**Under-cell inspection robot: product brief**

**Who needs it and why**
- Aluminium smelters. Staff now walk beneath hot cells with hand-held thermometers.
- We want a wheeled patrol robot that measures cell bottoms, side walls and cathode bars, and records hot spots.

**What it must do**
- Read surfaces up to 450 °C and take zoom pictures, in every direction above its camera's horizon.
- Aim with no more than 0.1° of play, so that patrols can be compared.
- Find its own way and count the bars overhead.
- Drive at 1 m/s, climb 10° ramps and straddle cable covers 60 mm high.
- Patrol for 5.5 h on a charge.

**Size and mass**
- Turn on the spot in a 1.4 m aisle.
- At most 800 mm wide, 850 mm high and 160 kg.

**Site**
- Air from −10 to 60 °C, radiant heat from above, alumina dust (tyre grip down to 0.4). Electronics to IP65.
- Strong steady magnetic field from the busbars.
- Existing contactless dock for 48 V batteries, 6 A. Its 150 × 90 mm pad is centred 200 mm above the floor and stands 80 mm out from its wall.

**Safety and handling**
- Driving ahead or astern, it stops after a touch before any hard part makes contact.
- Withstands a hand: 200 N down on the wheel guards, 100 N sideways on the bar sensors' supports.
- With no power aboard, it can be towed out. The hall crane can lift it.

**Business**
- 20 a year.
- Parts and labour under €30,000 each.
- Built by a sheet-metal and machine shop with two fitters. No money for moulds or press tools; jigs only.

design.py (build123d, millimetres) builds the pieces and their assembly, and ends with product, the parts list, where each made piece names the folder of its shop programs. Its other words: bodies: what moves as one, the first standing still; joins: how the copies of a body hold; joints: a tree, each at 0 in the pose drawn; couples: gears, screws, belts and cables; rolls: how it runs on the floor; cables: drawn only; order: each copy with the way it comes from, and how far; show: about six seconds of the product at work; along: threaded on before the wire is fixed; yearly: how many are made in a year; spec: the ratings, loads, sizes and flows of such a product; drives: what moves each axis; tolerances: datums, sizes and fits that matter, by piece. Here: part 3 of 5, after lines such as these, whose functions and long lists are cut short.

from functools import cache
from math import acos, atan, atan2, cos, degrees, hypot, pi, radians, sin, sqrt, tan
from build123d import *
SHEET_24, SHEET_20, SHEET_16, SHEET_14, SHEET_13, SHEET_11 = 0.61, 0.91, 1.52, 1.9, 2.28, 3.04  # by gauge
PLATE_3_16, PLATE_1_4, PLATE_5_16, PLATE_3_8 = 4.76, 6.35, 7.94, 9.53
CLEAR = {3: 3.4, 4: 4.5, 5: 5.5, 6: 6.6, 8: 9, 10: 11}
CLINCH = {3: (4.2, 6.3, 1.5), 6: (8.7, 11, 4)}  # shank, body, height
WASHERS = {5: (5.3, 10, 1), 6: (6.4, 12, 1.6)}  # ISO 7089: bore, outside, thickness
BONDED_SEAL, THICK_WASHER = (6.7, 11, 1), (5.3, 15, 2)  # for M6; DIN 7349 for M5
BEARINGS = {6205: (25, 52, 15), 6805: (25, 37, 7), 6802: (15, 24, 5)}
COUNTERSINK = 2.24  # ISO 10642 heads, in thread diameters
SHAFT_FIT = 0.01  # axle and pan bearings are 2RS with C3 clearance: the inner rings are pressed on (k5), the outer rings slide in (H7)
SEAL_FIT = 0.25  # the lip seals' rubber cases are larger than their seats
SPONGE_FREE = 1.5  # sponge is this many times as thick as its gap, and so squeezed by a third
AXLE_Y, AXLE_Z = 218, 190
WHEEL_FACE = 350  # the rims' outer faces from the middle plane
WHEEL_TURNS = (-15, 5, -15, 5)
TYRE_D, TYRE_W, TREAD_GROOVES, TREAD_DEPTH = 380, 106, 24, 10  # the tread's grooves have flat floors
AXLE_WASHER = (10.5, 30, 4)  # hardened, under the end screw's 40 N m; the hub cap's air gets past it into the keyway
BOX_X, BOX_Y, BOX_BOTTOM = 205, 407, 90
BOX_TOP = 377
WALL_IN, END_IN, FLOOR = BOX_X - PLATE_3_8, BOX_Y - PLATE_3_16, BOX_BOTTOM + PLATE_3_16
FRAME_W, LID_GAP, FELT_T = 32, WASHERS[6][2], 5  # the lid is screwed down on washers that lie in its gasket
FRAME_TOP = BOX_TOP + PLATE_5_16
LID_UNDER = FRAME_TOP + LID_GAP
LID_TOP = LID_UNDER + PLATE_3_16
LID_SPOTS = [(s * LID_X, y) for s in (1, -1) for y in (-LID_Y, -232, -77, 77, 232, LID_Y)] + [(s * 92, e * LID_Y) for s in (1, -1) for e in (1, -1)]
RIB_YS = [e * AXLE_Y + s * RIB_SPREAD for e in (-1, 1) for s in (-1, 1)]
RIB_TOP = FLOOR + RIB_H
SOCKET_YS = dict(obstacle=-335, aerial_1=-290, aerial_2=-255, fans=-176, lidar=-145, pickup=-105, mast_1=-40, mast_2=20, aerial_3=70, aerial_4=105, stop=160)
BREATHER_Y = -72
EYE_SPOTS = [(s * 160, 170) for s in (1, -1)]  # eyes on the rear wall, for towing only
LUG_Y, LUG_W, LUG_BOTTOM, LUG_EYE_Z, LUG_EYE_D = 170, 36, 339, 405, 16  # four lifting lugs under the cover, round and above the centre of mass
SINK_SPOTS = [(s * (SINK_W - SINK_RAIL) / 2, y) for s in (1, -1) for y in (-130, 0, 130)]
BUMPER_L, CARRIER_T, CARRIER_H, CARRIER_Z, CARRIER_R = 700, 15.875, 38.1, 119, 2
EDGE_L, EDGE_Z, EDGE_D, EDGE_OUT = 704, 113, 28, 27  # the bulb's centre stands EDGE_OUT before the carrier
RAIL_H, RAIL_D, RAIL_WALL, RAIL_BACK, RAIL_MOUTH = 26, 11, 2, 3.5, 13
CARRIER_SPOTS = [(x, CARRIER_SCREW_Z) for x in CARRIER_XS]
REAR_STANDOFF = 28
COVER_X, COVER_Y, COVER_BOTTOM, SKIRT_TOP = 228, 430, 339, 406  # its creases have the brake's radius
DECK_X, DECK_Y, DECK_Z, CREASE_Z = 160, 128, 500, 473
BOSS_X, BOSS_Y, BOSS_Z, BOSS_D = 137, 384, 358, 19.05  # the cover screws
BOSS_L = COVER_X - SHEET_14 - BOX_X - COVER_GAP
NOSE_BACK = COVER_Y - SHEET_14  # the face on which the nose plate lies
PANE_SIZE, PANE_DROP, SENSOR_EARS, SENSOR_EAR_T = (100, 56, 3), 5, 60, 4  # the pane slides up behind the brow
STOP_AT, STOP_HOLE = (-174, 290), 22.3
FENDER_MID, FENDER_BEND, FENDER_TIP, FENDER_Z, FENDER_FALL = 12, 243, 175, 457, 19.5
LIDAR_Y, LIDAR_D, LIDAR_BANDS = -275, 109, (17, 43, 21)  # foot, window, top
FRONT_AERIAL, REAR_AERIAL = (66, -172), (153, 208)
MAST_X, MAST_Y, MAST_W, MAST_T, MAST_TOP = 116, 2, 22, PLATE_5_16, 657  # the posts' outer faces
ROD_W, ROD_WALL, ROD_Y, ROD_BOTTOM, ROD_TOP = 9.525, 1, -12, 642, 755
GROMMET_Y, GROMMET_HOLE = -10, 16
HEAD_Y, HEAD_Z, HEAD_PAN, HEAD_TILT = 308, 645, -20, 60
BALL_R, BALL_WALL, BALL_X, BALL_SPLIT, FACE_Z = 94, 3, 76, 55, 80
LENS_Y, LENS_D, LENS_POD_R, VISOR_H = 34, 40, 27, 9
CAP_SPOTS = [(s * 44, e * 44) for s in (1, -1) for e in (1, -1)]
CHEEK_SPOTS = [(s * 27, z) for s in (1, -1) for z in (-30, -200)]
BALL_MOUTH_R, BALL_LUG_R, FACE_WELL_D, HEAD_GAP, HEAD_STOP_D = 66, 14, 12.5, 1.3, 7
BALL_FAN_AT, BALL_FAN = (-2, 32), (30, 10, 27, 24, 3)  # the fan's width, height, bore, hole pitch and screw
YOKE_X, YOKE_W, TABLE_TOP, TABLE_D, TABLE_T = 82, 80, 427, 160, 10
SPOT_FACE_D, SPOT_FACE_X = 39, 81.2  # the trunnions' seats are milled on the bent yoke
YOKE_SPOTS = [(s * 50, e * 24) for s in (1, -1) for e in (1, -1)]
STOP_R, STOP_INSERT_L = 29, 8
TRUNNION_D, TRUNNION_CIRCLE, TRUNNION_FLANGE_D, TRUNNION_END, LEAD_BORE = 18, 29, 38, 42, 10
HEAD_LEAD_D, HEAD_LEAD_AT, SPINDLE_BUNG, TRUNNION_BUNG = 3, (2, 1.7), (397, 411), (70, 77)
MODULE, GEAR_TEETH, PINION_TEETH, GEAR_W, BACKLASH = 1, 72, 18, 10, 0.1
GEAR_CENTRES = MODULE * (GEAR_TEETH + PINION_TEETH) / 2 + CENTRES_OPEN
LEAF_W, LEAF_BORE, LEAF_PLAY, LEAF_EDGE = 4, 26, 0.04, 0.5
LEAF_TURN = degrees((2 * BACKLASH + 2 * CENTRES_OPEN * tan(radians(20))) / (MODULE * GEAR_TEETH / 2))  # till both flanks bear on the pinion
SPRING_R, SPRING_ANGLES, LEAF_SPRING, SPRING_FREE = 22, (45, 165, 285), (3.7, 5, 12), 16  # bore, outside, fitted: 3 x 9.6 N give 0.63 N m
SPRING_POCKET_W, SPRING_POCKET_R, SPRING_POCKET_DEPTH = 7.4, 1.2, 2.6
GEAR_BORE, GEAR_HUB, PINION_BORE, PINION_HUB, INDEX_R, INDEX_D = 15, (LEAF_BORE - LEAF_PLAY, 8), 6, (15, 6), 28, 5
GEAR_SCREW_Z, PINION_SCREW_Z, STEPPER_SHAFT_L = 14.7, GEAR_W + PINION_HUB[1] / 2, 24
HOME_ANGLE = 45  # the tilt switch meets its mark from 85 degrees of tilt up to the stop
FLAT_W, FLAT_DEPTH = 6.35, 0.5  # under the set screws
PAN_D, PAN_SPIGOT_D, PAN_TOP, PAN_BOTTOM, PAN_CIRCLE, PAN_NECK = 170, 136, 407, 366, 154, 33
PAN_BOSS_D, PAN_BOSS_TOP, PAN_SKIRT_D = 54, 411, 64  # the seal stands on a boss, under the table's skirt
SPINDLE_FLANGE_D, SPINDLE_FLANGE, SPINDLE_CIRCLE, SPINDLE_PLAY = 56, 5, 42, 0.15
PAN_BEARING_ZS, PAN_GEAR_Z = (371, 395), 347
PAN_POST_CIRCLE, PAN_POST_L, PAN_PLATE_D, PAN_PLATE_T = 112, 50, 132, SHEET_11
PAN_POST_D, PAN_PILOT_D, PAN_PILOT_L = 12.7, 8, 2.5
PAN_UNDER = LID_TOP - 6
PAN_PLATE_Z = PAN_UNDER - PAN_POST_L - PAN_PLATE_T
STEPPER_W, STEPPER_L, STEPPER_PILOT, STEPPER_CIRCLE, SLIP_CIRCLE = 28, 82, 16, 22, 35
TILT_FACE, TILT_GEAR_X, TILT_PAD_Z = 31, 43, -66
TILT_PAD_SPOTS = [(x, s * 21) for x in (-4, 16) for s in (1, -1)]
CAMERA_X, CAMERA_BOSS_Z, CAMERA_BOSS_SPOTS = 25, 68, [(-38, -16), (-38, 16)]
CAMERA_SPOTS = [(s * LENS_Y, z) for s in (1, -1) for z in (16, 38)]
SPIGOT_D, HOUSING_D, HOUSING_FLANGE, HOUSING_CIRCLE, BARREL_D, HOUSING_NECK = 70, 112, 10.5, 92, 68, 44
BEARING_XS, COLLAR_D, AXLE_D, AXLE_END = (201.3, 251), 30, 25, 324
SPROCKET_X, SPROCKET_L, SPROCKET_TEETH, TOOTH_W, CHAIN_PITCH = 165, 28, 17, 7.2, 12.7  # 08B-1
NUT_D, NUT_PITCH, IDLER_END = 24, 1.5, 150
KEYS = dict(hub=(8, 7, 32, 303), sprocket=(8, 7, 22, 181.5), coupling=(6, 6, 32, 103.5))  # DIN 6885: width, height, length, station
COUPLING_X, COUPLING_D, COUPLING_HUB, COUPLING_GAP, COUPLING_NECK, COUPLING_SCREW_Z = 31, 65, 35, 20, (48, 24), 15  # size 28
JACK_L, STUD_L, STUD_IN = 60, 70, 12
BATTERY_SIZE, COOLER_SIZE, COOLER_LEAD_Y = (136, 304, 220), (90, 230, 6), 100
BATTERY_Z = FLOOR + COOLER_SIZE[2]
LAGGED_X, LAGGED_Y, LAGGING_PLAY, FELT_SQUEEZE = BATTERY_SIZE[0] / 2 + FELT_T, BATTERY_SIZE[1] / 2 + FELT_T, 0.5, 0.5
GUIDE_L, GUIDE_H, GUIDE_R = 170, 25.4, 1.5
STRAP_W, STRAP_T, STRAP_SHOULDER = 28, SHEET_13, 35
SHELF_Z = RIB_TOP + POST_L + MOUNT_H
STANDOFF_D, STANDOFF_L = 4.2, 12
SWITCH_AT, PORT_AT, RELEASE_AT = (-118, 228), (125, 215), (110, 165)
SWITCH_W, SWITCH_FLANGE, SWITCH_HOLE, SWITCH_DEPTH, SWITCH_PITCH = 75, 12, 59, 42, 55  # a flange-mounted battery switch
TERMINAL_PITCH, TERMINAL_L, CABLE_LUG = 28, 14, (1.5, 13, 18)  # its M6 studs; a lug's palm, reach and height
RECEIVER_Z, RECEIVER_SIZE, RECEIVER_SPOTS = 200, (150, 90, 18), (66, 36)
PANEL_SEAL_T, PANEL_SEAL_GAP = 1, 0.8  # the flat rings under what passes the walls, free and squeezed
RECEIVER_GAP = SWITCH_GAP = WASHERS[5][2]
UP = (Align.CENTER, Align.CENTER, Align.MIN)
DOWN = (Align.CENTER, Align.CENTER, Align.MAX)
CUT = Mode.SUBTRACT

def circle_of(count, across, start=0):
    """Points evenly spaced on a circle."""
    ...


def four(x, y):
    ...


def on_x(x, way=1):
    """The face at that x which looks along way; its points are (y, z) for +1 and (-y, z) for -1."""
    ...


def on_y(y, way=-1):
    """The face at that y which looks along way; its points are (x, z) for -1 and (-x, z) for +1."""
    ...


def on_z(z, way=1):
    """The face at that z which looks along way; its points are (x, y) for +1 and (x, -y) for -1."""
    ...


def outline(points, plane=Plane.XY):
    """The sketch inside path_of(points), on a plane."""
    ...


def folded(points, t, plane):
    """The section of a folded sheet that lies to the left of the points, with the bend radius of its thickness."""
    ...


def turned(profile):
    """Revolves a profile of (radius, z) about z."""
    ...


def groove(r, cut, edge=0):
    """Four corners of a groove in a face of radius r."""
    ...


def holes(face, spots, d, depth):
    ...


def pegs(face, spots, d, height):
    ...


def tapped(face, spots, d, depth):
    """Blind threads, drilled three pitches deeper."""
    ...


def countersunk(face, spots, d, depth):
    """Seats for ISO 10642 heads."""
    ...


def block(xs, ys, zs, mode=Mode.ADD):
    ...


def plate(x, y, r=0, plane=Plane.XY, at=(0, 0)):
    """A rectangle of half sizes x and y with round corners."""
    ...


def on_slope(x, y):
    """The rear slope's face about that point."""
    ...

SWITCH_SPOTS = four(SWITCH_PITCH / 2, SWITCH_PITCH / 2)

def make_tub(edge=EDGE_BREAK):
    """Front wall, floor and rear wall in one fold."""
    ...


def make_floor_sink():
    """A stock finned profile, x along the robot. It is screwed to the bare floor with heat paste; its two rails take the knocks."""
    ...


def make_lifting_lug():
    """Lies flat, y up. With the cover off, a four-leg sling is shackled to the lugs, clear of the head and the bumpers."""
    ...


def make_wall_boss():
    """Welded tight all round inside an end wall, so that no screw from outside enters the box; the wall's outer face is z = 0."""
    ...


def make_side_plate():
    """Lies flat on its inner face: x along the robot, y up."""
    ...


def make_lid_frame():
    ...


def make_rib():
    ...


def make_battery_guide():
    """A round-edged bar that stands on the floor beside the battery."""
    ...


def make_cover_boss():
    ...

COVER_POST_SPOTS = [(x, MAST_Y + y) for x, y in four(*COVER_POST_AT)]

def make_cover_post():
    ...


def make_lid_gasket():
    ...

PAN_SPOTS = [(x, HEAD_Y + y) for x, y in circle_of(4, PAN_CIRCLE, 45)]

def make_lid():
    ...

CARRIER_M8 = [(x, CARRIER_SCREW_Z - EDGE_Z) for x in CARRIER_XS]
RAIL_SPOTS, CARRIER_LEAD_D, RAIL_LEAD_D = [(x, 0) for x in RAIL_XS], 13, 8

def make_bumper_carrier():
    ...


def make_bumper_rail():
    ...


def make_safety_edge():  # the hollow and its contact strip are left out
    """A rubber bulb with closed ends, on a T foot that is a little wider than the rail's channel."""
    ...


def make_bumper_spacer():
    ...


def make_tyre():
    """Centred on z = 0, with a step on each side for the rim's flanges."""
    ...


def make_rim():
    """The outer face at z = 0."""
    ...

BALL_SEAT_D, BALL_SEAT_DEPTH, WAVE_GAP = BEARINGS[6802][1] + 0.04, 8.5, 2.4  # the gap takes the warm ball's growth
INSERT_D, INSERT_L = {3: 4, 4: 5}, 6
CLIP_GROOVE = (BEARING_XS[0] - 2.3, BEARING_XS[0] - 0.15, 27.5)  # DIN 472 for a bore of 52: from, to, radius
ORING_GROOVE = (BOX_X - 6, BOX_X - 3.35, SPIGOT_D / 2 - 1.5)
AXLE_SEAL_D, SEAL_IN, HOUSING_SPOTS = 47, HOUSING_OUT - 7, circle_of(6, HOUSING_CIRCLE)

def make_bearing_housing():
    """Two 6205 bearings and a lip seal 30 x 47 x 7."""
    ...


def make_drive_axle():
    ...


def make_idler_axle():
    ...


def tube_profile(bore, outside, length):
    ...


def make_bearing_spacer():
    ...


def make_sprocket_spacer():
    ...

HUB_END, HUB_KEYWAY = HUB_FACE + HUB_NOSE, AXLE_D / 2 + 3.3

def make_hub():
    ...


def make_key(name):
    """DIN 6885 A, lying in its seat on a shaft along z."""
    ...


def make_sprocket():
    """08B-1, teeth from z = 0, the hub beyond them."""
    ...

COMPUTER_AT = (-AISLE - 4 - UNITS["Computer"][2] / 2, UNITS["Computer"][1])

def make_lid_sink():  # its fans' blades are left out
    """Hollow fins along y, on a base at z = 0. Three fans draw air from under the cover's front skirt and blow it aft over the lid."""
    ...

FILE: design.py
def make_charge_receiver():
    """Its back at z = 0."""
    with BuildPart() as receiver:
        extrude(plate(RECEIVER_SIZE[0] / 2, RECEIVER_SIZE[1] / 2, 8), RECEIVER_SIZE[2])
        extrude(plate(55, 32, 20, on_z(RECEIVER_SIZE[2])), -1, mode=CUT)
        pegs(on_z(0, -1), [(0, 0)], 13, 12)
        holes(on_z(0, -1), four(*RECEIVER_SPOTS), 5, 10)
    return receiver.part


def make_receiver_gasket():
    """A washer in each hole limits its squeeze."""
    t = SPONGE_FREE * RECEIVER_GAP
    with BuildPart() as gasket:
        extrude(plate(RECEIVER_SIZE[0] / 2, RECEIVER_SIZE[1] / 2, 8), t)
        extrude(plate(RECEIVER_SPOTS[0] - 8, RECEIVER_SPOTS[1] - 8, 6), t, mode=CUT)
        holes(on_z(t), four(*RECEIVER_SPOTS), WASHERS[5][1], t)
    return gasket.part


TERMINAL_SPOTS, SWITCH_THREAD = four(TERMINAL_PITCH / 2, TERMINAL_PITCH / 2), 8


def make_main_switch():
    """Its flange's back at z = 0. Four screws hold it against the knob's torque, and a cross of barriers parts its studs."""
    with BuildPart() as switch:
        extrude(plate(SWITCH_W / 2, SWITCH_W / 2, 8), SWITCH_FLANGE)
        pegs(on_z(SWITCH_FLANGE), [(0, 0)], 52, 5)
        extrude(plate(7, 25, 5, on_z(SWITCH_FLANGE + 5)), 14)
        pegs(on_z(0, -1), [(0, 0)], SWITCH_HOLE - 1, SWITCH_DEPTH)
        pegs(on_z(-SWITCH_DEPTH, -1), TERMINAL_SPOTS, 6, TERMINAL_L)
        with Locations((0, 0, -SWITCH_DEPTH)), PolarLocations(0, 2, 0, 180):
            Box(SWITCH_HOLE - 3, 2, TERMINAL_L, align=DOWN)
        holes(on_z(0, -1), SWITCH_SPOTS, 5, SWITCH_THREAD)
    return switch.part


def make_switch_gasket():
    """A washer in each hole limits its squeeze."""
    t = SPONGE_FREE * SWITCH_GAP
    with BuildPart() as gasket:
        extrude(plate(SWITCH_W / 2, SWITCH_W / 2, 8), t)
        holes(on_z(t), [(0, 0)], SWITCH_HOLE, t)
        holes(on_z(t), SWITCH_SPOTS, WASHERS[5][1], t)
    return gasket.part


def make_cable_lug():
    """Its palm lies on z = 0 about the stud, and its barrel stands up on +y."""
    palm, reach, height = CABLE_LUG
    with BuildPart() as lug:
        with BuildSketch(), Locations((0, reach / 2)):
            SlotCenterToCenter(reach, 12, rotation=90)
        extrude(amount=palm)
        pegs(on_z(0), [(0, reach)], 8, height)
        holes(on_z(palm), [(0, 0)], WASHERS[6][0], palm)
    return lug.part


PORT_HEAD = [(11, 0), (11, 4), (9.5, 4), (9.5, 16, 2)]


def make_panel_part(barrel, length, head):
    """A switch or socket on a threaded barrel; head is its profile above the panel."""
    with BuildPart() as part:
        turned([(0, -length), (barrel / 2 - 0.8, -length), (barrel / 2 - 0.8, -16), (barrel / 2, -16), (barrel / 2, 0), *head, (0, head[-1][1])])
    return part.part


def make_obstacle_sensor():
    """Its face at z = 0, looking along +z; y up."""
    with BuildPart() as sensor:
        extrude(plate(48, 24, 3), -44)
        extrude(plate(SENSOR_EARS + 7, 10, 3), -SENSOR_EAR_T)
        extrude(plate(30, 9, 1, at=(10, 9)), -1, mode=CUT)
        holes(on_z(0), [(-4, -12), (22, -12), (-34, 8), (-34, -10)], 13, 1)
        holes(on_z(0), [(s * SENSOR_EARS, 0) for s in (1, -1)], CLEAR[4], SENSOR_EAR_T)
        pegs(on_z(-44, -1), [(0, -10)], 11, 4)
    return sensor.part


PAN_COLLAR_D, PAN_SEAL_D, PAN_SEAL_Z, PAN_SHOULDER = 28, 42, PAN_BOSS_TOP - 7, PAN_BEARING_ZS[1] + BEARINGS[6805][2]
PAN_CLIP_GROOVE = (PAN_BEARING_ZS[0] - 1.6, PAN_BEARING_ZS[0], 19.5)  # DIN 472 for a bore of 37
SPINDLE_GROOVE = (PAN_BEARING_ZS[0] - 1.4, PAN_BEARING_ZS[0] - 0.1, 11.95)  # DIN 471 for a shaft of 25
PAN_ORING_GROOVE = (LID_UNDER + 0.8, LID_UNDER + 3.45, PAN_SPIGOT_D / 2 - 1.5)
PAN_POST_SPOTS, PAN_THREAD, PAN_POST_THREAD = circle_of(3, PAN_POST_CIRCLE, 60), 9, 16


def pan_housing_profile(grooves=True):
    seat, spigot = BEARINGS[6805][1] / 2, PAN_SPIGOT_D / 2 - 0.05
    return [(seat, PAN_BOTTOM, -0.6), (25, PAN_BOTTOM, -0.5), (25, PAN_UNDER, 1), (spigot, PAN_UNDER, -0.6),
            *groove(spigot, PAN_ORING_GROOVE) * grooves, (spigot, LID_TOP),
            (PAN_D / 2, LID_TOP, -0.5), (PAN_D / 2, PAN_TOP, -2), (PAN_BOSS_D / 2, PAN_TOP, 0.8), (PAN_BOSS_D / 2, PAN_BOSS_TOP, -0.5),
            (PAN_SEAL_D / 2, PAN_BOSS_TOP, -0.6), (PAN_SEAL_D / 2, PAN_SEAL_Z), (PAN_NECK / 2, PAN_SEAL_Z), (PAN_NECK / 2, PAN_SHOULDER), (seat, PAN_SHOULDER),
            *groove(seat, PAN_CLIP_GROOVE)[::-1] * grooves]


def make_pan_housing():
    with BuildPart() as housing:
        turned(pan_housing_profile())
        tapped(on_z(LID_TOP, -1), circle_of(4, PAN_CIRCLE, 45), 6, PAN_THREAD)
        tapped(on_z(PAN_UNDER, -1), PAN_POST_SPOTS, 5, PAN_POST_THREAD)
        holes(on_z(PAN_UNDER, -1), PAN_POST_SPOTS, PAN_PILOT_D, PAN_PILOT_L + 0.5)
    return housing.part


PAN_POST_END = [(PAN_POST_D / 2, PAN_POST_L / 2, -0.3), (PAN_PILOT_D / 2 - 0.025, PAN_POST_L / 2),
                (PAN_PILOT_D / 2 - 0.025, PAN_POST_L / 2 + PAN_PILOT_L, -0.4), (CLEAR[5] / 2, PAN_POST_L / 2 + PAN_PILOT_L)]
PAN_POST = PAN_POST_END + [(p[0], -p[1], *p[2:]) for p in PAN_POST_END[::-1]]


def make_pan_post():
    """Its pilots centre the motor's plate under the housing."""
    with BuildPart() as post:
        turned(PAN_POST)
    return post.part


PAN_GEAR_TOP, TABLE_SLOT = PAN_GEAR_Z + GEAR_W + GEAR_HUB[1], (8, 7.5)


def screw_flat(station):
    block((GEAR_BORE / 2 - FLAT_DEPTH, GEAR_BORE), (-5, 5), (station - FLAT_W / 2, station + FLAT_W / 2), CUT)


TABLE_UNDER, SPINDLE_SPOTS = TABLE_TOP - TABLE_T, circle_of(4, SPINDLE_CIRCLE, 45)

FLANGE_UNDER = TABLE_UNDER - SPINDLE_FLANGE


def spindle_profile(stock=0, grooves=True):
    """Stock is what the lathe leaves on the ground seats."""
    seat, collar = (BEARINGS[6805][0] + SHAFT_FIT) / 2 + stock, PAN_COLLAR_D / 2 + stock
    end, flange = GEAR_BORE / 2 - 0.015, (SPINDLE_FLANGE_D - SPINDLE_PLAY) / 2
    return [(LEAD_BORE / 2, PAN_GEAR_Z - 1), (end, PAN_GEAR_Z - 1, -0.5), (end, PAN_GEAR_TOP), (seat, PAN_GEAR_TOP, -0.5 - stock),
            *groove(seat, SPINDLE_GROOVE) * grooves, (seat, PAN_SHOULDER), (collar, PAN_SHOULDER, -0.5 - stock), (collar, PAN_BOSS_TOP),
            (collar + 1 - stock, FLANGE_UNDER), (flange, FLANGE_UNDER, -0.5), (flange, TABLE_UNDER, -0.5), (LEAD_BORE / 2, TABLE_UNDER, -1.5)]


def make_pan_spindle():
    """A hollow shaft; its collar is hardened and ground for the seal's lip."""
    with BuildPart() as spindle:
        turned(spindle_profile())
        screw_flat(PAN_GEAR_Z + GEAR_SCREW_Z)
        holes(on_z(TABLE_UNDER), SPINDLE_SPOTS, 4, SPINDLE_FLANGE)
    return spindle.part


TABLE_BORE = 20
PAN_TABLE = [(TABLE_BORE / 2, TABLE_TOP, -0.5), (TABLE_BORE / 2, TABLE_UNDER, -0.5), (SPINDLE_FLANGE_D / 2, TABLE_UNDER),
             (SPINDLE_FLANGE_D / 2, PAN_TOP + 1, -0.5), (PAN_SKIRT_D / 2, PAN_TOP + 1, -0.5), (PAN_SKIRT_D / 2, TABLE_UNDER, 1),
             (TABLE_D / 2, TABLE_UNDER, -0.5), (TABLE_D / 2, TABLE_TOP, -0.5)]


def make_pan_table():
    """Its skirt centres it on the spindle and keeps dust off the seal; the leads leave through the slot."""
    with BuildPart() as table:
        turned(PAN_TABLE)
        block((-TABLE_D, TABLE_D), (-TABLE_SLOT[0] / 2, TABLE_SLOT[0] / 2), (TABLE_TOP - TABLE_SLOT[1], TABLE_TOP), CUT)
        countersunk(on_z(TABLE_TOP), SPINDLE_SPOTS, 4, TABLE_T)
        holes(on_z(TABLE_TOP), YOKE_SPOTS, 5, TABLE_T)
    return table.part


PAN_SPACER_L = PAN_BEARING_ZS[1] - PAN_BEARING_ZS[0] - BEARINGS[6805][2]
PAN_SPACER, PAN_SLEEVE = tube_profile(BEARINGS[6805][0] + 0.2, 28.5, PAN_SPACER_L), tube_profile(PAN_NECK, BEARINGS[6805][1] - 0.2, PAN_SPACER_L)


def make_pan_spacer():
    with BuildPart() as spacer:
        turned(PAN_SPACER)
    return spacer.part


def make_pan_sleeve():
    """Lies between the outer rings, as long as the spacer between the inner ones."""
    with BuildPart() as sleeve:
        turned(PAN_SLEEVE)
    return sleeve.part


STEPPER_SPOTS, SLIP_SPOTS = circle_of(4, STEPPER_CIRCLE, 45), circle_of(3, SLIP_CIRCLE, 60)
PAN_MOTOR_SPOTS = [(GEAR_CENTRES + x, y) for x, y in STEPPER_SPOTS]
PAN_HOME, HOME_H = (0, -INDEX_R), 8
(TILT_HOME,), (INDEX_SPOT,) = (circle_of(1, 2 * INDEX_R, angle) for angle in (-HOME_ANGLE, -HOME_ANGLE - 90))  # the tilt gear's set screw looks up


def make_pan_plate():
    with BuildPart() as disc:
        Cylinder(PAN_PLATE_D / 2, PAN_PLATE_T, align=UP)
        top = on_z(PAN_PLATE_T)
        holes(top, [(0, 0)], 12, PAN_PLATE_T)
        holes(top, [(GEAR_CENTRES, 0)], STEPPER_PILOT, PAN_PLATE_T)
        holes(top, PAN_MOTOR_SPOTS + [PAN_HOME], CLEAR[3], PAN_PLATE_T)
        holes(top, PAN_POST_SPOTS, PAN_PILOT_D, PAN_PLATE_T)
        holes(top, SLIP_SPOTS, 3, PAN_PLATE_T)
    return disc.part


def gear_outline(teeth):
    """Involute teeth of 20 degrees, one of them on +x."""
    pitch_r, angle = MODULE * teeth / 2, radians(20)
    base, root, tip = pitch_r * cos(angle), pitch_r - 1.25 * MODULE, pitch_r + MODULE
    half = lambda r: (pi * MODULE / 2 - BACKLASH) / (2 * pitch_r) + tan(angle) - angle - (tan(acos(min(base / r, 1))) - acos(min(base / r, 1)))
    foot = max(base, root + 0.3 * MODULE)
    edges = []
    for k in range(teeth):
        at = lambda r, a: (r * cos(2 * pi * k / teeth + a), r * sin(2 * pi * k / teeth + a))
        toe, gap = half(foot) + 0.25 * MODULE / root, 2 * pi / teeth
        flank = [foot, (foot + tip) / 2, tip]
        edges += [Edge.make_line(at(root, -toe), at(foot, -half(foot))), Edge.make_three_point_arc(*[at(r, -half(r)) for r in flank]),
                  Edge.make_line(at(tip, -half(tip)), at(tip, half(tip))), Edge.make_three_point_arc(*[at(r, half(r)) for r in flank[::-1]]),
                  Edge.make_line(at(foot, half(foot)), at(root, toe)), Edge.make_line(at(root, toe), at(root, gap - toe))]
    return Face(Wire(edges))


FIXED_W, LEAF_GROOVE = GEAR_W - LEAF_W, (GEAR_W, GEAR_W + 1.3, 12.45)  # DIN 471 for a shaft of 26
SPRING_SHIFT = (SPRING_FREE - LEAF_SPRING[2]) / 2


def blank_profile(teeth, bore, hub, width, clip=()):
    tip, end = MODULE * (teeth / 2 + 1), GEAR_W + hub[1]
    return [(bore / 2, 0, -0.3), (tip, 0), (tip, width), (hub[0] / 2, width), *clip, (hub[0] / 2, end, -0.4), (bore / 2, end, -0.5)]


def toothed(teeth, bore, hub, width, clip=()):
    """Teeth from z = 0, then a hub."""
    extrude(gear_outline(teeth), GEAR_W + hub[1])
    revolve(outline(blank_profile(teeth + 1, bore, hub, width, clip), Plane.XZ), Axis.Z, mode=Mode.INTERSECT)


def spring_pockets(z, way, turn=0):
    """Each takes half of a free spring, in the face at that z which looks along way."""
    for angle in SPRING_ANGLES:
        face = on_z(z).rotated((0, 0, angle + turn))
        extrude(plate(SPRING_POCKET_W / 2, SPRING_FREE / 2, SPRING_POCKET_R, face, (SPRING_R, way * SPRING_SHIFT)), SPRING_POCKET_DEPTH, dir=(0, 0, -way),
                mode=CUT)


def make_head_gear():
    """The fixed half of a scissor gear; its set screw is on +x."""
    with BuildPart() as gear:
        toothed(GEAR_TEETH, GEAR_BORE, GEAR_HUB, FIXED_W, groove(GEAR_HUB[0] / 2, LEAF_GROOVE))
        holes(on_x(GEAR_HUB[0] / 2), [(0, GEAR_SCREW_Z)], 4, GEAR_HUB[0] / 2)
        spring_pockets(FIXED_W, 1)
        holes(on_z(FIXED_W), [INDEX_SPOT], INDEX_D, FIXED_W)  # the home switch's mark
    return gear.part


def make_gear_leaf():
    """The loose half, wound on by two teeth against its springs; a pin through both marks holds it so while the gears are meshed."""
    with BuildPart() as leaf:
        extrude(gear_outline(GEAR_TEETH), LEAF_W)
        holes(on_z(LEAF_W), [(0, 0)], LEAF_BORE, LEAF_W)
        chamfer(leaf.edges().filter_by(GeomType.CIRCLE).filter_by(lambda edge: edge.is_closed), LEAF_EDGE)
        spring_pockets(0, -1, -LEAF_TURN)
        holes(on_z(LEAF_W), [INDEX_SPOT], INDEX_D, LEAF_W)
    return leaf.part


def make_head_pinion():
    with BuildPart() as pinion:
        toothed(PINION_TEETH, PINION_BORE, PINION_HUB, GEAR_W)
        holes(on_x(PINION_HUB[0] / 2), [(0, PINION_SCREW_Z)], 3, PINION_HUB[0] / 2)
    return pinion.part


STEPPER_PLUG = (0, -STEPPER_W / 2 - 4, 9 - STEPPER_L)


def make_head_motor():
    """The gearbox's face at z = 0, the shaft toward +z."""
    with BuildPart() as motor:
        turned([(0, -36), (STEPPER_W / 2, -36), (STEPPER_W / 2, 0), (STEPPER_PILOT / 2 - 0.02, 0), (STEPPER_PILOT / 2 - 0.02, 2, -0.3), (0, 2)])
        extrude(outline([(x, y, -2.5) for x, y in four(STEPPER_W / 2, STEPPER_W / 2)], on_z(-36)), 36 - STEPPER_L)
        with Locations(STEPPER_PLUG):
            Box(12, 4, 7, align=(Align.CENTER, Align.MIN, Align.CENTER))
        holes(on_z(2), [(0, 0)], PINION_BORE + 0.04, 20)
        holes(on_z(0), STEPPER_SPOTS, 3, 7)
    return motor.part


def make_head_motor_shaft():
    with BuildPart() as shaft:
        pegs(on_z(-17.9), [(0, 0)], PINION_BORE - 0.02, 17.9 + STEPPER_SHAFT_L)
        block((PINION_BORE / 2 - FLAT_DEPTH, PINION_BORE), (-3, 3), (5, STEPPER_SHAFT_L), CUT)
    return shaft.part


def make_home_switch():
    with BuildPart() as switch:
        Box(12, 10, HOME_H, align=UP)
        holes(on_z(HOME_H), [(-2.5, 0), (2.5, 0)], 3, 0.5)
        holes(on_z(0, -1), [(0, 0)], 3, 5)
    return switch.part


SLIP_L, SLIP_TOP, SLIP_ROTOR_D, SLIP_SLEEVE_L = 42, PAN_GEAR_Z + 7, 7.8, 8


def make_slip_ring():
    """Its flange under z = 0."""
    with BuildPart() as ring:
        turned([(0, -SLIP_L), (11, -SLIP_L), (11, -2.4), (22.2, -2.4), (22.2, 0), (0, 0)])
        holes(on_z(0), [(0, 0)], SLIP_ROTOR_D + 0.06, 20)
        holes(on_z(0), SLIP_SPOTS, CLEAR[3], 2.4)
    return ring.part


def make_slip_ring_rotor():
    with BuildPart() as rotor:
        pegs(on_z(-19.9), [(0, 0)], SLIP_ROTOR_D, SLIP_TOP - PAN_PLATE_Z + 19.9)
    return rotor.part


def make_bung(span, spots, oversize):  # the slits by which it goes over the leads are left out
    """A soft insert that is pushed into a hollow shaft round the leads."""
    with BuildPart() as plug:
        pegs(on_z(span[0]), [(0, 0)], LEAD_BORE + oversize, span[1] - span[0])
        holes(on_z(span[1]), spots, HEAD_LEAD_D, span[1] - span[0])
    return plug.part


TRUNNION_SPOTS, STOP_SLOT_W = circle_of(3, TRUNNION_CIRCLE, 90), 7.6


def make_yoke():
    """The tilt axis along x through z = 0; two screw heads on the ball run in the arc slots, and stop it 2 degrees past its range.
    Too deep a U for a brake: two folded angles are welded at x = 0, ground flush, and only then milled."""
    low, t = TABLE_TOP - HEAD_Z, PLATE_3_16
    with BuildPart() as yoke:
        extrude(folded([(-YOKE_X, 0), (-YOKE_X, low), (YOKE_X, low), (YOKE_X, 0)], t, Plane.XZ), YOKE_W / 2, both=True)
        for way in (1, -1):
            arm = on_x(way * YOKE_X, way)
            pegs(arm.offset(-t), [(0, 0)], YOKE_W, t)
            holes(arm, [(0, 0)], TRUNNION_D, t)
            holes(arm, [(0, 0)], SPOT_FACE_D, YOKE_X - SPOT_FACE_X)
            holes(arm, TRUNNION_SPOTS, 3, t)
            holes(arm, CHEEK_SPOTS, 4, t)
            with BuildSketch(arm):
                SlotArc(Edge.make_circle(STOP_R, start_angle=-2, end_angle=182), STOP_SLOT_W)
            extrude(amount=-t, mode=CUT)
        holes(on_z(low + t), YOKE_SPOTS, CLEAR[5], t)
    return yoke.part


TILT_BEARING_X, TRUNNION_FLANGE = BALL_X - BALL_SEAT_DEPTH, 4
TRUNNION_SHOULDER, TRUNNION_TOP = TILT_BEARING_X + BEARINGS[6802][2], SPOT_FACE_X + TRUNNION_FLANGE
TRUNNION = [(LEAD_BORE / 2, TRUNNION_END, -0.5), (GEAR_BORE / 2 - 0.015, TRUNNION_END, -0.5), (GEAR_BORE / 2 - 0.015, TRUNNION_SHOULDER),
            (TRUNNION_D / 2 - 0.015, TRUNNION_SHOULDER, -0.3), (TRUNNION_D / 2 - 0.015, SPOT_FACE_X), (TRUNNION_FLANGE_D / 2, SPOT_FACE_X),
            (TRUNNION_FLANGE_D / 2, TRUNNION_TOP, -0.3), (LEAD_BORE / 2, TRUNNION_TOP, -1.5)]
TILT_SCREW_X = TILT_GEAR_X + GEAR_SCREW_Z


def make_trunnion():
    """z along the tilt axis; its flat looks along +x."""
    with BuildPart() as trunnion:
        turned(TRUNNION)
        screw_flat(TILT_SCREW_X)
        holes(on_z(TRUNNION_TOP), circle_of(3, TRUNNION_CIRCLE), CLEAR[3], TRUNNION_FLANGE)
    return trunnion.part


WAVE_SIZE, WAVE_PRESS = (20, 23.6, 0.25), 0.15  # bore, outside, strip
WAVE_TURNS, WAVES, WAVE_FREE = 3, 3.5, 6  # turns, waves a turn, free height


def make_wave_washer():
    """One strip, wound crest to crest between z = 0 and WAVE_GAP, and drawn a little into both faces that it presses."""
    bore, outside, t = WAVE_SIZE
    pitch, half_wave = (WAVE_GAP + 2 * WAVE_PRESS) / WAVE_TURNS, 4
    rise, turn = pitch - t - 0.02, round(2 * half_wave * WAVES)
    levels = [k // turn + max(k % turn + half_wave - turn, 0) / half_wave for k in range(WAVE_TURNS * turn - half_wave)]
    heights = [pitch * level + rise * (1 - cos(k * pi / half_wave)) / 2 - WAVE_PRESS for k, level in enumerate(levels)]
    rims = [Edge.make_spline([(x, y, z) for (x, y), z in zip(circle_of(turn, d) * WAVE_TURNS, heights)], parameters=list(range(len(heights))))
            for d in (bore, outside)]
    with BuildPart() as washer:
        extrude(Face.make_surface_from_curves(*rims), t, dir=(0, 0, 1))
    return washer.part


TILT_MOTOR_SPOTS = [(y, z - GEAR_CENTRES) for y, z in STEPPER_SPOTS]


def make_tilt_bracket():
    t = SHEET_13
    with BuildPart() as bracket:
        extrude(folded([(-10, TILT_PAD_Z), (TILT_FACE + t, TILT_PAD_Z), (TILT_FACE + t, -13)], t, Plane.XZ), 27, both=True)
        holes(on_x(TILT_FACE + t), [(0, -GEAR_CENTRES)], STEPPER_PILOT + 0.2, t)
        holes(on_x(TILT_FACE + t), TILT_MOTOR_SPOTS + [TILT_HOME], CLEAR[3], t)
        holes(on_z(TILT_PAD_Z + t), TILT_PAD_SPOTS, 4, t)
    return bracket.part


def make_tilt_shim():
    (x, y), (other, _) = TILT_PAD_SPOTS[0], TILT_PAD_SPOTS[-1]
    with BuildPart() as shim:
        extrude(plate((other - x) / 2 + 5, y + 5, 3, at=((other + x) / 2, 0)), SHEET_24)
        holes(on_z(SHEET_24), TILT_PAD_SPOTS, 4, SHEET_24)
    return shim.part


BALL_FAN_SPOTS = [(BALL_FAN_AT[0] + y, BALL_FAN_AT[1] + z) for y, z in circle_of(2, BALL_FAN[3] * sqrt(2), 90)]


def make_camera_bracket():
    t = SHEET_13
    with BuildPart() as bracket:
        extrude(folded([(-CAMERA_X, 20), (-CAMERA_X, CAMERA_BOSS_Z), (-44, CAMERA_BOSS_Z)], t, Plane.XZ), 23, both=True)
        extrude(plate(LENS_Y + 8, 19, 3, on_x(-CAMERA_X), (0, 27)), -t)
        holes(on_x(-CAMERA_X), CAMERA_SPOTS, CLEAR[3], t)
        holes(on_x(-CAMERA_X), [BALL_FAN_AT], 22, t)
        holes(on_x(-CAMERA_X), BALL_FAN_SPOTS, CLINCH[3][0], t)
        holes(on_z(CAMERA_BOSS_Z), CAMERA_BOSS_SPOTS, 4, t)
    return bracket.part


ZOOM_BACK, THERMAL_BACK = -16, 6


def make_camera(half, back, lens):
    """A camera module about its lens axis, with two threads in its -x face."""
    with BuildPart() as camera:
        extrude(plate(CAMERA_X, half, 2, on_z(back)), 46 - back)
        turned([(0, 46), (lens / 2, 46), (lens / 2, 72), (lens / 2 - 3, 72), (lens / 2 - 3, 70), (0, 70)])
        block((-6, 6), (-4, 4), (back - 3, back))
        holes(on_x(-CAMERA_X, -1), [(0, z) for _, z in CAMERA_SPOTS[:2]], 3, 6)
    return camera.part


def make_head_gasket():
    t = SPONGE_FREE * HEAD_GAP
    with BuildPart() as gasket:
        with BuildSketch():
            Circle(BALL_X - 0.5)
            Circle(BALL_MOUTH_R, mode=CUT)
            with Locations(*[(x * 1.1, y * 1.1) for x, y in CAP_SPOTS]):
                Circle(BALL_LUG_R)
            Circle(BALL_X - 0.5, mode=Mode.INTERSECT)
        extrude(amount=t)
        holes(on_z(t), CAP_SPOTS, HEAD_STOP_D + 0.2, t)
    return gasket.part


# ================================================================ standard parts
CAP_HEADS = {3: (5.5, 3, 2.5), 4: (7, 4, 3), 5: (8.5, 5, 4), 6: (10, 6, 5), 6.35: (9.5, 6.35, 4.76), 8: (13, 8, 6), 10: (16, 10, 8)}  # across, high, key
BUTTON_HEADS = {3: (5.7, 1.65, 2), 4: (7.6, 2.2, 2.5), 5: (9.5, 2.75, 3), 6: (10.5, 3.3, 4), 8: (14, 4.4, 5)}


def hexagon(across, z, height, mode=Mode.ADD):
    extrude(outline(circle_of(6, across / cos(pi / 6)), on_z(z)), height, mode=mode)


@cache
def make_screw(standard, d, length):
    shank = [(0, -length), (d / 2, -length, -min(0.12 * d, 0.6))]
    with BuildPart() as screw:
        if standard == "ISO4762":
            across, top, key = CAP_HEADS[d]
            turned([*shank, (d / 2, 0), (across / 2, 0), (across / 2, top, -0.08 * top), (0, top)])
        elif standard == "ISO7380":
            across, top, key = BUTTON_HEADS[d]
            turned([*shank, (d / 2, 0), (across / 2, 0), (across / 2, 0.2 * top), (0.36 * across, 0.85 * top, 0.5 * d), (0.22 * across, top),
                    (0, top)])
        elif standard == "ISO10642":
            top, key = 0, BUTTON_HEADS[d][2]
            turned([*shank, (d / 2, -0.62 * d), (COUNTERSINK * d / 2, 0), (0, 0)])
        else:
            top, key = 0, d / 2
            turned([*shank, (d / 2, 0), (0, 0)])
        if standard != "ROD":
            hexagon(key, top, -0.55 * top if top else -0.4 * d, CUT)
    return screw.part


@cache
def make_nut(d, across, height):
    corner = across / cos(pi / 6) / 2
    with BuildPart() as nut:
        hexagon(across, 0, height)
        drop = (corner - across / 2) * 0.7
        revolve(outline([(d / 2, 0), (across / 2, 0), (corner + 0.1, drop), (corner + 0.1, height - drop), (across / 2, height), (d / 2, height)],
                        Plane.XZ), Axis.Z, mode=Mode.INTERSECT)
    return nut.part


@cache
def make_lock_nut():
    """ISO 7040 M6: a hexagon, and the collar that holds its nylon ring."""
    with BuildPart() as nut:
        add(make_nut(6, 10, 5.2))
        turned([(3, 5.2), (4.7, 5.2), (4.7, 7, -0.7), (3, 7)])
    return nut.part


@cache
def make_ring(bore, outside, height, edge=0):
    """A washer, insert, dowel, bearing ring or seal, standing on z = 0."""
    with BuildPart() as ring:
        turned([(bore / 2, 0, -edge * (bore > 0)), (outside / 2, 0, -edge), (outside / 2, height, -edge), (bore / 2, height, -edge * (bore > 0))])
    return ring.part


def make_bearing_ring(number, outer):
    bore, outside, width = BEARINGS[number]
    part = bore + 0.32 * (outside - bore)
    return make_ring(part + 0.5, outside, width, 0.4) if outer else make_ring(bore, part, width, 0.4)


@cache
def make_circlip(bore, outside, t):
    with BuildPart() as clip:
        turned([(bore / 2, 0), (outside / 2, 0), (outside / 2, t), (bore / 2, t)])
        block((0, outside), (-outside / 16, outside / 16), (0, t), CUT)
    return clip.part


STRAP_THREAD = 9.5


def make_shoulder_screw():
    """ISO 7379 with a shoulder of 6 and a thread M5; the shoulder's seat is z = 0."""
    top = STRAP_SHOULDER + 4.5
    with BuildPart() as screw:
        turned([(0, -STRAP_THREAD), (2.5, -STRAP_THREAD, -0.6), (2.5, 0), (2.99, 0), (2.99, STRAP_SHOULDER), (5, STRAP_SHOULDER), (5, top, -0.4), (0, top)])
        hexagon(3, top, -2.5, CUT)
    return screw.part


def make_tow_eye():
    """DIN 580 M8."""
    with BuildPart() as eye:
        turned([(0, -13), (4, -13, -0.6), (4, 0), (10, 0), (10, 6, -1), (0, 6)])
        with Locations((0, 0, 18.5)):
            Torus(14, 4, rotation=(0, 90, 0))
    return eye.part


@cache
def make_o_ring(bore, cord):
    with BuildPart() as ring:
        Torus((bore + cord) / 2, cord / 2)
    return ring.part


@cache
def make_clinch_nut(d):
    shank, body, h = CLINCH[d]
    with BuildPart() as nut:
        turned([(d / 2, -0.9), (shank / 2, -0.9), (shank / 2, 0), (body / 2, 0), (body / 2, h), (d / 2, h)])
    return nut.part


@cache
def make_insert(d, length):
    with BuildPart() as insert:
        turned([(d / 2, -length), (INSERT_D[d] / 2, -length), (INSERT_D[d] / 2, 0), (d / 2, 0)])
    return insert.part


GLAND_H, GLAND_THREAD = 22, 8


@cache
def make_gland():
    with BuildPart() as gland:
        turned([(0, -GLAND_THREAD), (6, -GLAND_THREAD), (6, 5.5), (8.35, 5.5), (8.35, 17), (6, GLAND_H), (0, GLAND_H)])
        hexagon(15, 0, 3.5)
        holes(on_z(GLAND_H), [(0, 0)], 6.2, GLAND_H + GLAND_THREAD)
    return gland.part


SOCKET_UNDER, SOCKET_RECESS = 14, 5


@cache
def make_lid_socket():
    """A sealed feed-through with a keyed socket at each end."""
    with BuildPart() as socket:
        turned([(0, -SOCKET_UNDER), (5.2, -SOCKET_UNDER), (5.2, -GLAND_THREAD), (6, -GLAND_THREAD), (6, GLAND_H, -0.5), (0, GLAND_H)])
        hexagon(17, 0, 4)
        for end in (on_z(GLAND_H), on_z(-SOCKET_UNDER, -1)):
            holes(end, [(0, 0)], 8.4, SOCKET_RECESS)
            holes(end, [(0, 4)], 1.6, SOCKET_RECESS)
    return socket.part


def make_breather():
    with BuildPart() as plug:
        turned([(0, -GLAND_THREAD), (6, -GLAND_THREAD), (6, 0), (8, 0), (8, 8, 2), (0, 8)])
        hexagon(17, 0, 4)
    return plug.part


@cache
def make_pillar(d, across, length, stud, rubber=False):
    """A hexagon spacer or a round rubber mount: a stud below z = 0, a thread in its top."""
    with BuildPart() as pillar:
        if rubber:
            Cylinder(across / 2, length, align=UP)
        else:
            hexagon(across, 0, length)
        pegs(on_z(0, -1), [(0, 0)], d, stud)
        holes(on_z(length), [(0, 0)], d, 7 if rubber else 14)
    return pillar.part


def make_grommet():
    r, t = GROMMET_HOLE / 2, SHEET_14
    with BuildPart() as grommet:
        turned([(5.5, -t - 2), (r, -t - 2), (r + 1, -t), (r, -t), (r, 0), (r + 2.5, 0), (r + 2.5, 2, 1), (5.5, 2)])
    return grommet.part


# ================================================================ where the groups stand
SIDES = [Rot(0, 0, 0), Rot(0, 0, 180)]  # left, right
CORNERS = [side * Pos(0, y, AXLE_Z) * on_x(0).location for side in SIDES for y in (-AXLE_Y, AXLE_Y)]  # front left, rear left, rear right, front right
WHEELS = [corner * Rot(0, 0, turn) for corner, turn in zip(CORNERS, WHEEL_TURNS)]
IDLERS, DRIVEN = WHEELS[0::2], WHEELS[1::2]
DRIVES = [side * Pos(0, AXLE_Y, AXLE_Z) for side in SIDES]
BUMPERS = [Rot(0, 0, 180) * Pos(0, BOX_Y + CARRIER_T, EDGE_Z), Pos(0, BOX_Y + CARRIER_T + REAR_STANDOFF, EDGE_Z)]
FENDERS = [Pos(0, FENDER_MID, FENDER_Z) * side * Pos(COVER_X, 0, 0) for side in SIDES]
FENDER_AS = [f * Pos(0, -FENDER_BEND, 0) * Rot(FENDER_FALL, 0, 0) for f in FENDERS]
FENDER_BS = [f * Pos(0, FENDER_BEND, 0) * Rot(-FENDER_FALL, 0, 0) for f in FENDERS]
HEAD = Pos(0, HEAD_Y, 0)
PAN = HEAD * Rot(0, 0, HEAD_PAN)
YOKE = PAN * Pos(0, 0, HEAD_Z)
BALL = YOKE * Rot(90 - HEAD_TILT, 0, 0)
ARMS = [YOKE * side * on_x(0).location for side in SIDES]
TRUNNIONS = [arm * Rot(0, 0, 90) for arm in ARMS]
BALL_SIDES = [BALL * on_x(0, way).location for way in (1, -1)]
BALL_FAN_PLACE = BALL * on_x(-CAMERA_X - SHEET_13, -1).location * Pos(-BALL_FAN_AT[0], BALL_FAN_AT[1]) * Rot(0, 0, 45)
TILT_STOPS = [side * Pos(s * STOP_R, 0, BALL_X) for side, s in zip(BALL_SIDES, (1, -1))]
STEPPERS = [HEAD * Pos(GEAR_CENTRES, 0, PAN_PLATE_Z), BALL * Pos(0, 0, -GEAR_CENTRES) * on_x(TILT_FACE).location * Rot(0, 0, -90)]
SPUR_RATIO = GEAR_TEETH / PINION_TEETH
STEPPER_SHAFTS = [motor * Rot(0, 0, 180 / PINION_TEETH - SPUR_RATIO * LEAF_TURN / 2) for motor in STEPPERS]
PINIONS = [shaft * Pos(0, 0, z + GEAR_W) * Rot(180, 0, 0) for shaft, z in zip(STEPPER_SHAFTS, (PAN_GEAR_Z - PAN_PLATE_Z, TILT_GEAR_X - TILT_FACE))]
GEARS = [PAN * Pos(0, 0, PAN_GEAR_Z), TRUNNIONS[0] * Pos(0, 0, TILT_GEAR_X)]
SPRING_SEATS = [gear * Rot(0, 0, angle) * Pos(SPRING_R, 0, FIXED_W) * on_y(-LEAF_SPRING[2] / 2, 1).location for gear in GEARS for angle in SPRING_ANGLES]
STEPPER_SHEETS = (PAN_PLATE_T, SHEET_13)
HOMES = [HEAD * Pos(*PAN_HOME, PAN_PLATE_Z + PAN_PLATE_T), BALL * on_x(TILT_FACE + SHEET_13).location * Pos(*TILT_HOME)]
COUPLINGS = [w * place for w in DRIVEN for place in (Pos(0, 0, COUPLING_X), Pos(0, 0, COUPLING_X + 2 * COUPLING_HUB + COUPLING_GAP) * Rot(180, 0, 0))]
BOSSES = [side * face.location * Pos(s * u, BOSS_Z) for side in SIDES for face, u in ((on_y(-BOX_Y - BOSS_L), BOSS_X), (on_x(BOX_X + BOSS_L), BOSS_Y))
          for s in (1, -1)]
NOSE = on_y(-NOSE_BACK).location
REAR_WALL = on_y(BOX_Y, 1).location
PANEL_PORTS = [REAR_WALL * Pos(-x, z, PANEL_SEAL_GAP) for x, z in (PORT_AT, RELEASE_AT)]
SWITCH = REAR_WALL * Pos(-SWITCH_AT[0], SWITCH_AT[1])
EYES = [REAR_WALL * Pos(*spot) for spot in EYE_SPOTS]
RECEIVER = REAR_WALL * Pos(0, RECEIVER_Z)
ON_SEAL = Pos(0, 0, -(PANEL_SEAL_T + PANEL_SEAL_GAP) / 2)
SOCKETS = {name: Pos(0, y, LID_TOP + PANEL_SEAL_GAP) for name, y in SOCKET_YS.items()}
AERIAL_SOCKETS, LID_SOCKETS = ([place for name, place in SOCKETS.items() if ("aerial" in name) == coaxial] for coaxial in (True, False))
GLANDS = [side * on_y(PANEL_SEAL_GAP - END_IN, 1).location * Pos(0, EDGE_Z) for side in SIDES]
BREATHER = Pos(0, BREATHER_Y, LID_TOP + PANEL_SEAL_GAP)
STOP = on_slope(*STOP_AT).location
REAR_AERIALS = [on_slope(s * REAR_AERIAL[0], REAR_AERIAL[1]).location for s in (1, -1)]
MASTS = [Pos(0, MAST_Y, 0) * side * Pos(MAST_X, 0, 0) for side in SIDES]
RODS = [Pos(0, ROD_Y, 0) * side * Pos(MAST_X + PLATE_1_4, 0, 0) for side in SIDES]
LIDAR = Pos(0, LIDAR_Y, DECK_Z)
FLIP = Rot(180, 0, 0)
TERMINALS = [SWITCH * Pos(x, y, SWITCH_GAP - SWITCH_DEPTH) * FLIP * Rot(0, 0, 180 * (y > 0)) for x, y in TERMINAL_SPOTS]
BATTERY_MIDDLE = BATTERY_Z + BATTERY_SIZE[2] / 2
UNDER_FRONT_SLOPE = SIDES[1] * on_slope(0, DECK_Y).offset(-SHEET_14 - FELT_T / 2).location
BOARD_Z, UNDER_DECK = SHELF_Z + STANDOFF_L, DECK_Z - SHEET_14

SCREWS = {  # standard, thread, length; thread lock also seals the threads that pass the side plates
    "Carrier screw, thread lock": ("ISO10642", 8, 30), "Rear carrier screw, thread lock": ("ISO10642", 8, 60),
    "Rail screw, thread lock": ("ISO10642", 4, 14), "Receiver screw, nylon patch": ("ISO7380", 5, 12),
    "Housing screw, thread lock": ("ISO4762", 8, 20), "Axle screw, thread lock": ("ISO4762", 10, 20), "Wheel bolt, thread lock": ("ISO4762", 10, 25),
    "Ring screw, thread lock": ("ISO4762", 6, 16),
    "Tensioner screw, thread lock": ("ISO4762", 6, 16), "Jack screw": ("ISO4026", 8, JACK_L), "Shoe stud, thread lock": ("ROD", 6, STUD_L),
    "Guard screw, thread lock": ("ISO7380", 6, 10), "Coupling screw, thread lock": ("ISO4026", 5, 8),
    "Reducer screw, thread lock": ("ISO4762", 6, 16), "Motor screw, thread lock": ("ISO4762", 5, 20),
    "Bracket screw, thread lock": ("ISO4762", 8, 20), "Sink screw, thread lock": ("ISO7380", 6, 16),
    "Switch screw, nylon patch": ("ISO7380", 5, 12), "Computer screw, nylon patch": ("ISO7380", 4, 12),
    "Plate screw, thread lock": ("ISO7380", 6, 10), "Unit screw, nylon patch": ("ISO7380", 4, 8), "Board screw, nylon patch": ("ISO7380", 3, 6),
    "Fan screw, nylon patch": ("ISO7380", 4, 30), "Lid screw, nylon patch": ("ISO7380", 6, 16), "Post screw, thread lock": ("ISO7380", 6, 16),
    "Cover screw, nylon patch": ("ISO4762", 6, 16), "Fender screw, nylon patch": ("ISO7380", 6, 10), "Nose screw, nylon patch": ("ISO10642", 3, 8),
    "Sensor screw, nylon patch": ("ISO7380", 4, 8),
    "Pickup screw, nylon patch": ("ISO7380", 4, 8), "Mast foot screw, thread lock": ("ISO7380", 6, 20), "Mast screw, nylon patch": ("ISO4762", 6, 16),
    "Counter screw, thread lock": ("ISO7380", 3, 8),
    "Head screw, thread lock": ("ISO4762", 6, 12), "Pan plate screw, thread lock": ("ISO4762", 5, 70), "Stepper screw, thread lock": ("ISO7380", 3, 8),
    "Slip ring screw, nylon patch": ("ISO7380", 3, 6),
    "Home screw, nylon patch": ("ISO7380", 3, 6), "Gear screw, thread lock": ("ISO4026", 4, 5), "Pinion screw, thread lock": ("ISO4026", 3, 4),
    "Table screw, thread lock": ("ISO10642", 4, 14), "Yoke screw, thread lock": ("ISO7380", 5, 12),
    "Trunnion screw, thread lock": ("ISO7380", 3, 8), "Tilt stop screw, thread lock": ("ISO4762", 4, 8),
    "Cheek screw, thread lock": ("ISO7380", 4, 10), "Tilt bracket screw, thread lock": ("ISO7380", 3, 8),
    "Camera bracket screw, thread lock": ("ISO7380", 3, 8), "Camera screw, thread lock": ("ISO7380", 3, 6),
    "Ball fan screw, nylon patch": ("ISO7380", 3, 16), "Face screw, nylon patch": ("ISO4762", 3, 12),
}


def screws(name, faces, spots=((0, 0),)):
    """Copies of a screw whose heads bear on those faces."""
    return [(face.location if isinstance(face, Plane) else face) * Pos(*spot) * make_screw(*SCREWS[name]) for face in faces for spot in spots]


def copies(piece, places):
    return [place * piece for place in places]


def at(places, z, spots=((0, 0),)):
    """Places that lie z along each of those."""
    return [place * Pos(*spot, z) for place in places for spot in spots]


def squeezed(gap):
    """From the face on which a sponge lies to its free underside."""
    return Pos(0, 0, (1 - SPONGE_FREE) * gap / 2)


def facing(places, face):
    return [place * face.location for place in places]


if __name__ == "__main__":
    assembly = Compound(children=[
        Pos() * make_tub(),  # Tub-1
        *copies(make_side_plate(), facing(SIDES, on_x(WALL_IN))),  # Side plate
        Pos(0, 0, BOX_TOP) * make_lid_frame(),  # Lid frame-1
        *copies(make_rib(), [Pos(0, y, RIB_TOP) for y in RIB_YS]),  # Rib
        *copies(make_battery_guide(), [side * Pos(LAGGED_X + LAGGING_PLAY + PLATE_1_4 / 2, 0, FLOOR + GUIDE_H / 2) * Rot(0, 0, 90) for side in SIDES]),  # Battery guide
        *copies(make_lifting_lug(), at(facing(SIDES, on_x(BOX_X)), 0, [(e * LUG_Y, 0) for e in (1, -1)])),  # Lifting lug
        Pos(0, 0, BOX_BOTTOM) * Rot(0, 0, 90) * make_floor_sink(),  # Floor sink-1

        *copies(make_ring(*BONDED_SEAL), at([Pos()], FLOOR, SINK_SPOTS)),  # Sink seal
        *screws("Sink screw, thread lock", [on_z(FLOOR + BONDED_SEAL[2])], SINK_SPOTS),  # Sink screw, thread lock
        *copies(make_cover_boss(), BOSSES),  # Cover boss
        *copies(make_wall_boss(), at(facing(SIDES, on_y(-BOX_Y)), 0, CARRIER_SPOTS) + EYES),  # Wall boss
        *copies(make_tow_eye(), EYES),  # Tow eye, thread lock
        Pos(0, 0, FRAME_TOP) * squeezed(LID_GAP) * make_lid_gasket(),  # Lid gasket-1
        *copies(make_ring(*WASHERS[6]), at([Pos()], FRAME_TOP, LID_SPOTS)),  # Lid washer
        Pos(0, 0, LID_UNDER) * make_lid(),  # Lid-1
        Pos(*COMPUTER_AT, LID_TOP) * make_lid_sink(),  # Lid sink-1
        *copies(make_ring(*BONDED_SEAL), at([Pos()], LID_TOP, LID_SPOTS) + at([Pos()], LID_UNDER - BONDED_SEAL[2], PAN_SPOTS + COVER_POST_SPOTS)),  # Screw seal
        *copies(make_cover_post(), at([Pos()], LID_TOP, COVER_POST_SPOTS)),  # Cover post
        *screws("Post screw, thread lock", [Pos(x, y, LID_UNDER - BONDED_SEAL[2]) * FLIP for x, y in COVER_POST_SPOTS]),  # Post screw, thread lock
        *screws("Lid screw, nylon patch", [on_z(LID_TOP + BONDED_SEAL[2])], LID_SPOTS),  # Lid screw, nylon patch
        *copies(make_gland(), GLANDS),  # Cable gland
        *copies(make_lid_socket(), LID_SOCKETS),  # Lid socket
        *copies(make_lid_socket(), AERIAL_SOCKETS),  # Aerial socket
        *copies(make_ring(12, 17, PANEL_SEAL_T), [place * ON_SEAL for place in (*GLANDS, *SOCKETS.values(), BREATHER)]),  # Gland seal
        BREATHER * make_breather(),  # Breather-1
        *copies(make_bumper_carrier(), BUMPERS),  # Bumper carrier
        *copies(make_bumper_rail(), BUMPERS),  # Bumper rail
        *copies(make_safety_edge(), BUMPERS),  # Safety edge
        *copies(make_bumper_spacer(), at([REAR_WALL], REAR_STANDOFF, CARRIER_SPOTS)),  # Bumper spacer
        *screws("Carrier screw, thread lock", facing(BUMPERS[:1], on_y(0, 1)), CARRIER_M8),  # Carrier screw, thread lock
        *screws("Rear carrier screw, thread lock", facing(BUMPERS[1:], on_y(0, 1)), CARRIER_M8),  # Rear carrier screw, thread lock
        *screws("Rail screw, thread lock", facing(BUMPERS, on_y(RAIL_BACK, 1)), RAIL_SPOTS),  # Rail screw, thread lock
        RECEIVER * Pos(0, 0, RECEIVER_GAP) * make_charge_receiver(),  # Charge receiver-1
        RECEIVER * squeezed(RECEIVER_GAP) * make_receiver_gasket(),  # Receiver gasket-1
        *copies(make_ring(*WASHERS[5]), at([RECEIVER], 0, four(*RECEIVER_SPOTS))),  # Receiver washer
        *copies(make_ring(16.2, 22, PANEL_SEAL_T), [port * ON_SEAL for port in PANEL_PORTS]),  # Port seal
        *screws("Receiver screw, nylon patch", [on_y(END_IN)], [(x, RECEIVER_Z + z) for x, z in four(*RECEIVER_SPOTS)]),  # Receiver screw, nylon patch
        SWITCH * Pos(0, 0, SWITCH_GAP) * make_main_switch(),  # Main switch-1
        SWITCH * squeezed(SWITCH_GAP) * make_switch_gasket(),  # Switch gasket-1
        *copies(make_ring(*WASHERS[5]), at([SWITCH], 0, SWITCH_SPOTS)),  # Switch washer
        *screws("Switch screw, nylon patch", facing([SWITCH], on_z(-PLATE_3_16, -1)), SWITCH_SPOTS),  # Switch screw, nylon patch
        *copies(make_cable_lug(), TERMINALS),  # Cable lug
        *copies(make_lock_nut(), at(TERMINALS, CABLE_LUG[0])),  # Terminal nut
        PANEL_PORTS[0] * make_panel_part(16, 26, PORT_HEAD),  # Service port-1
        PANEL_PORTS[1] * make_panel_part(16, 26, PORT_HEAD),  # Release socket-1
        STOP * make_panel_part(22, 30, [(15, 0), (15, 9), (9, 9), (9, 15), (20, 15), (20, 26, 7)]),  # Stop button-1
        STOP * Pos(0, 0, -SHEET_14 - 5) * make_nut(22, 27, 5),  # Switch nut-1
        *copies(make_nut(16, 20, 5), at(PANEL_PORTS, -PANEL_SEAL_GAP - PLATE_3_16 - 5)),  # Port nut

        *copies(make_bearing_housing(), CORNERS),  # Bearing housing
        *screws("Housing screw, thread lock", at(CORNERS, BOX_X + HOUSING_FLANGE), HOUSING_SPOTS),  # Housing screw, thread lock
        *copies(make_o_ring(67, 2), at(CORNERS, sum(ORING_GROOVE[:2]) / 2)),  # Housing O ring
        *copies(make_bearing_ring(6205, True), [c * Pos(0, 0, x) for c in CORNERS for x in BEARING_XS]),  # Axle bearing outer
        *copies(make_bearing_ring(6205, False), [c * Pos(0, 0, x) for c in CORNERS for x in BEARING_XS]),  # Axle bearing inner
        *copies(make_circlip(46, 55, 2), at(CORNERS, CLIP_GROOVE[1] - 2)),  # Housing circlip
        *copies(make_ring(COLLAR_D - 0.2, AXLE_SEAL_D + SEAL_FIT, 7, 0.6), at(CORNERS, SEAL_IN)),  # Axle seal
        *copies(make_idler_axle(), IDLERS),  # Idler axle
        *copies(make_drive_axle(), DRIVEN),  # Drive axle
        *copies(make_bearing_spacer(), at(WHEELS, BEARING_XS[0] + BEARINGS[6205][2])),  # Bearing spacer
        *copies(make_sprocket_spacer(), at(WHEELS, SPROCKET_X + SPROCKET_L)),  # Sprocket spacer
        *copies(make_sprocket(), at(WHEELS, SPROCKET_X)),  # Sprocket
        *copies(make_key("sprocket"), [w * Pos(AXLE_D / 2, 0, KEYS["sprocket"][3]) for w in WHEELS]),  # Sprocket key
        *copies(make_nut(NUT_D, 36, 12), at(WHEELS, SPROCKET_X - 12)),  # Axle nut, thread lock
        *copies(make_hub(), WHEELS),  # Hub
        *copies(make_key("hub"), [w * Pos(AXLE_D / 2, 0, KEYS["hub"][3]) for w in WHEELS]),  # Hub key
        *copies(make_ring(*AXLE_WASHER), at(WHEELS, HUB_END)),  # Axle washer
        *screws("Axle screw, thread lock", at(WHEELS, HUB_END + AXLE_WASHER[2])),  # Axle screw, thread lock
        *copies(make_rim(), at(WHEELS, WHEEL_FACE)),  # Rim
        *copies(make_tyre(), at(WHEELS, WHEEL_FACE - TYRE_W / 2)),  # Tyre
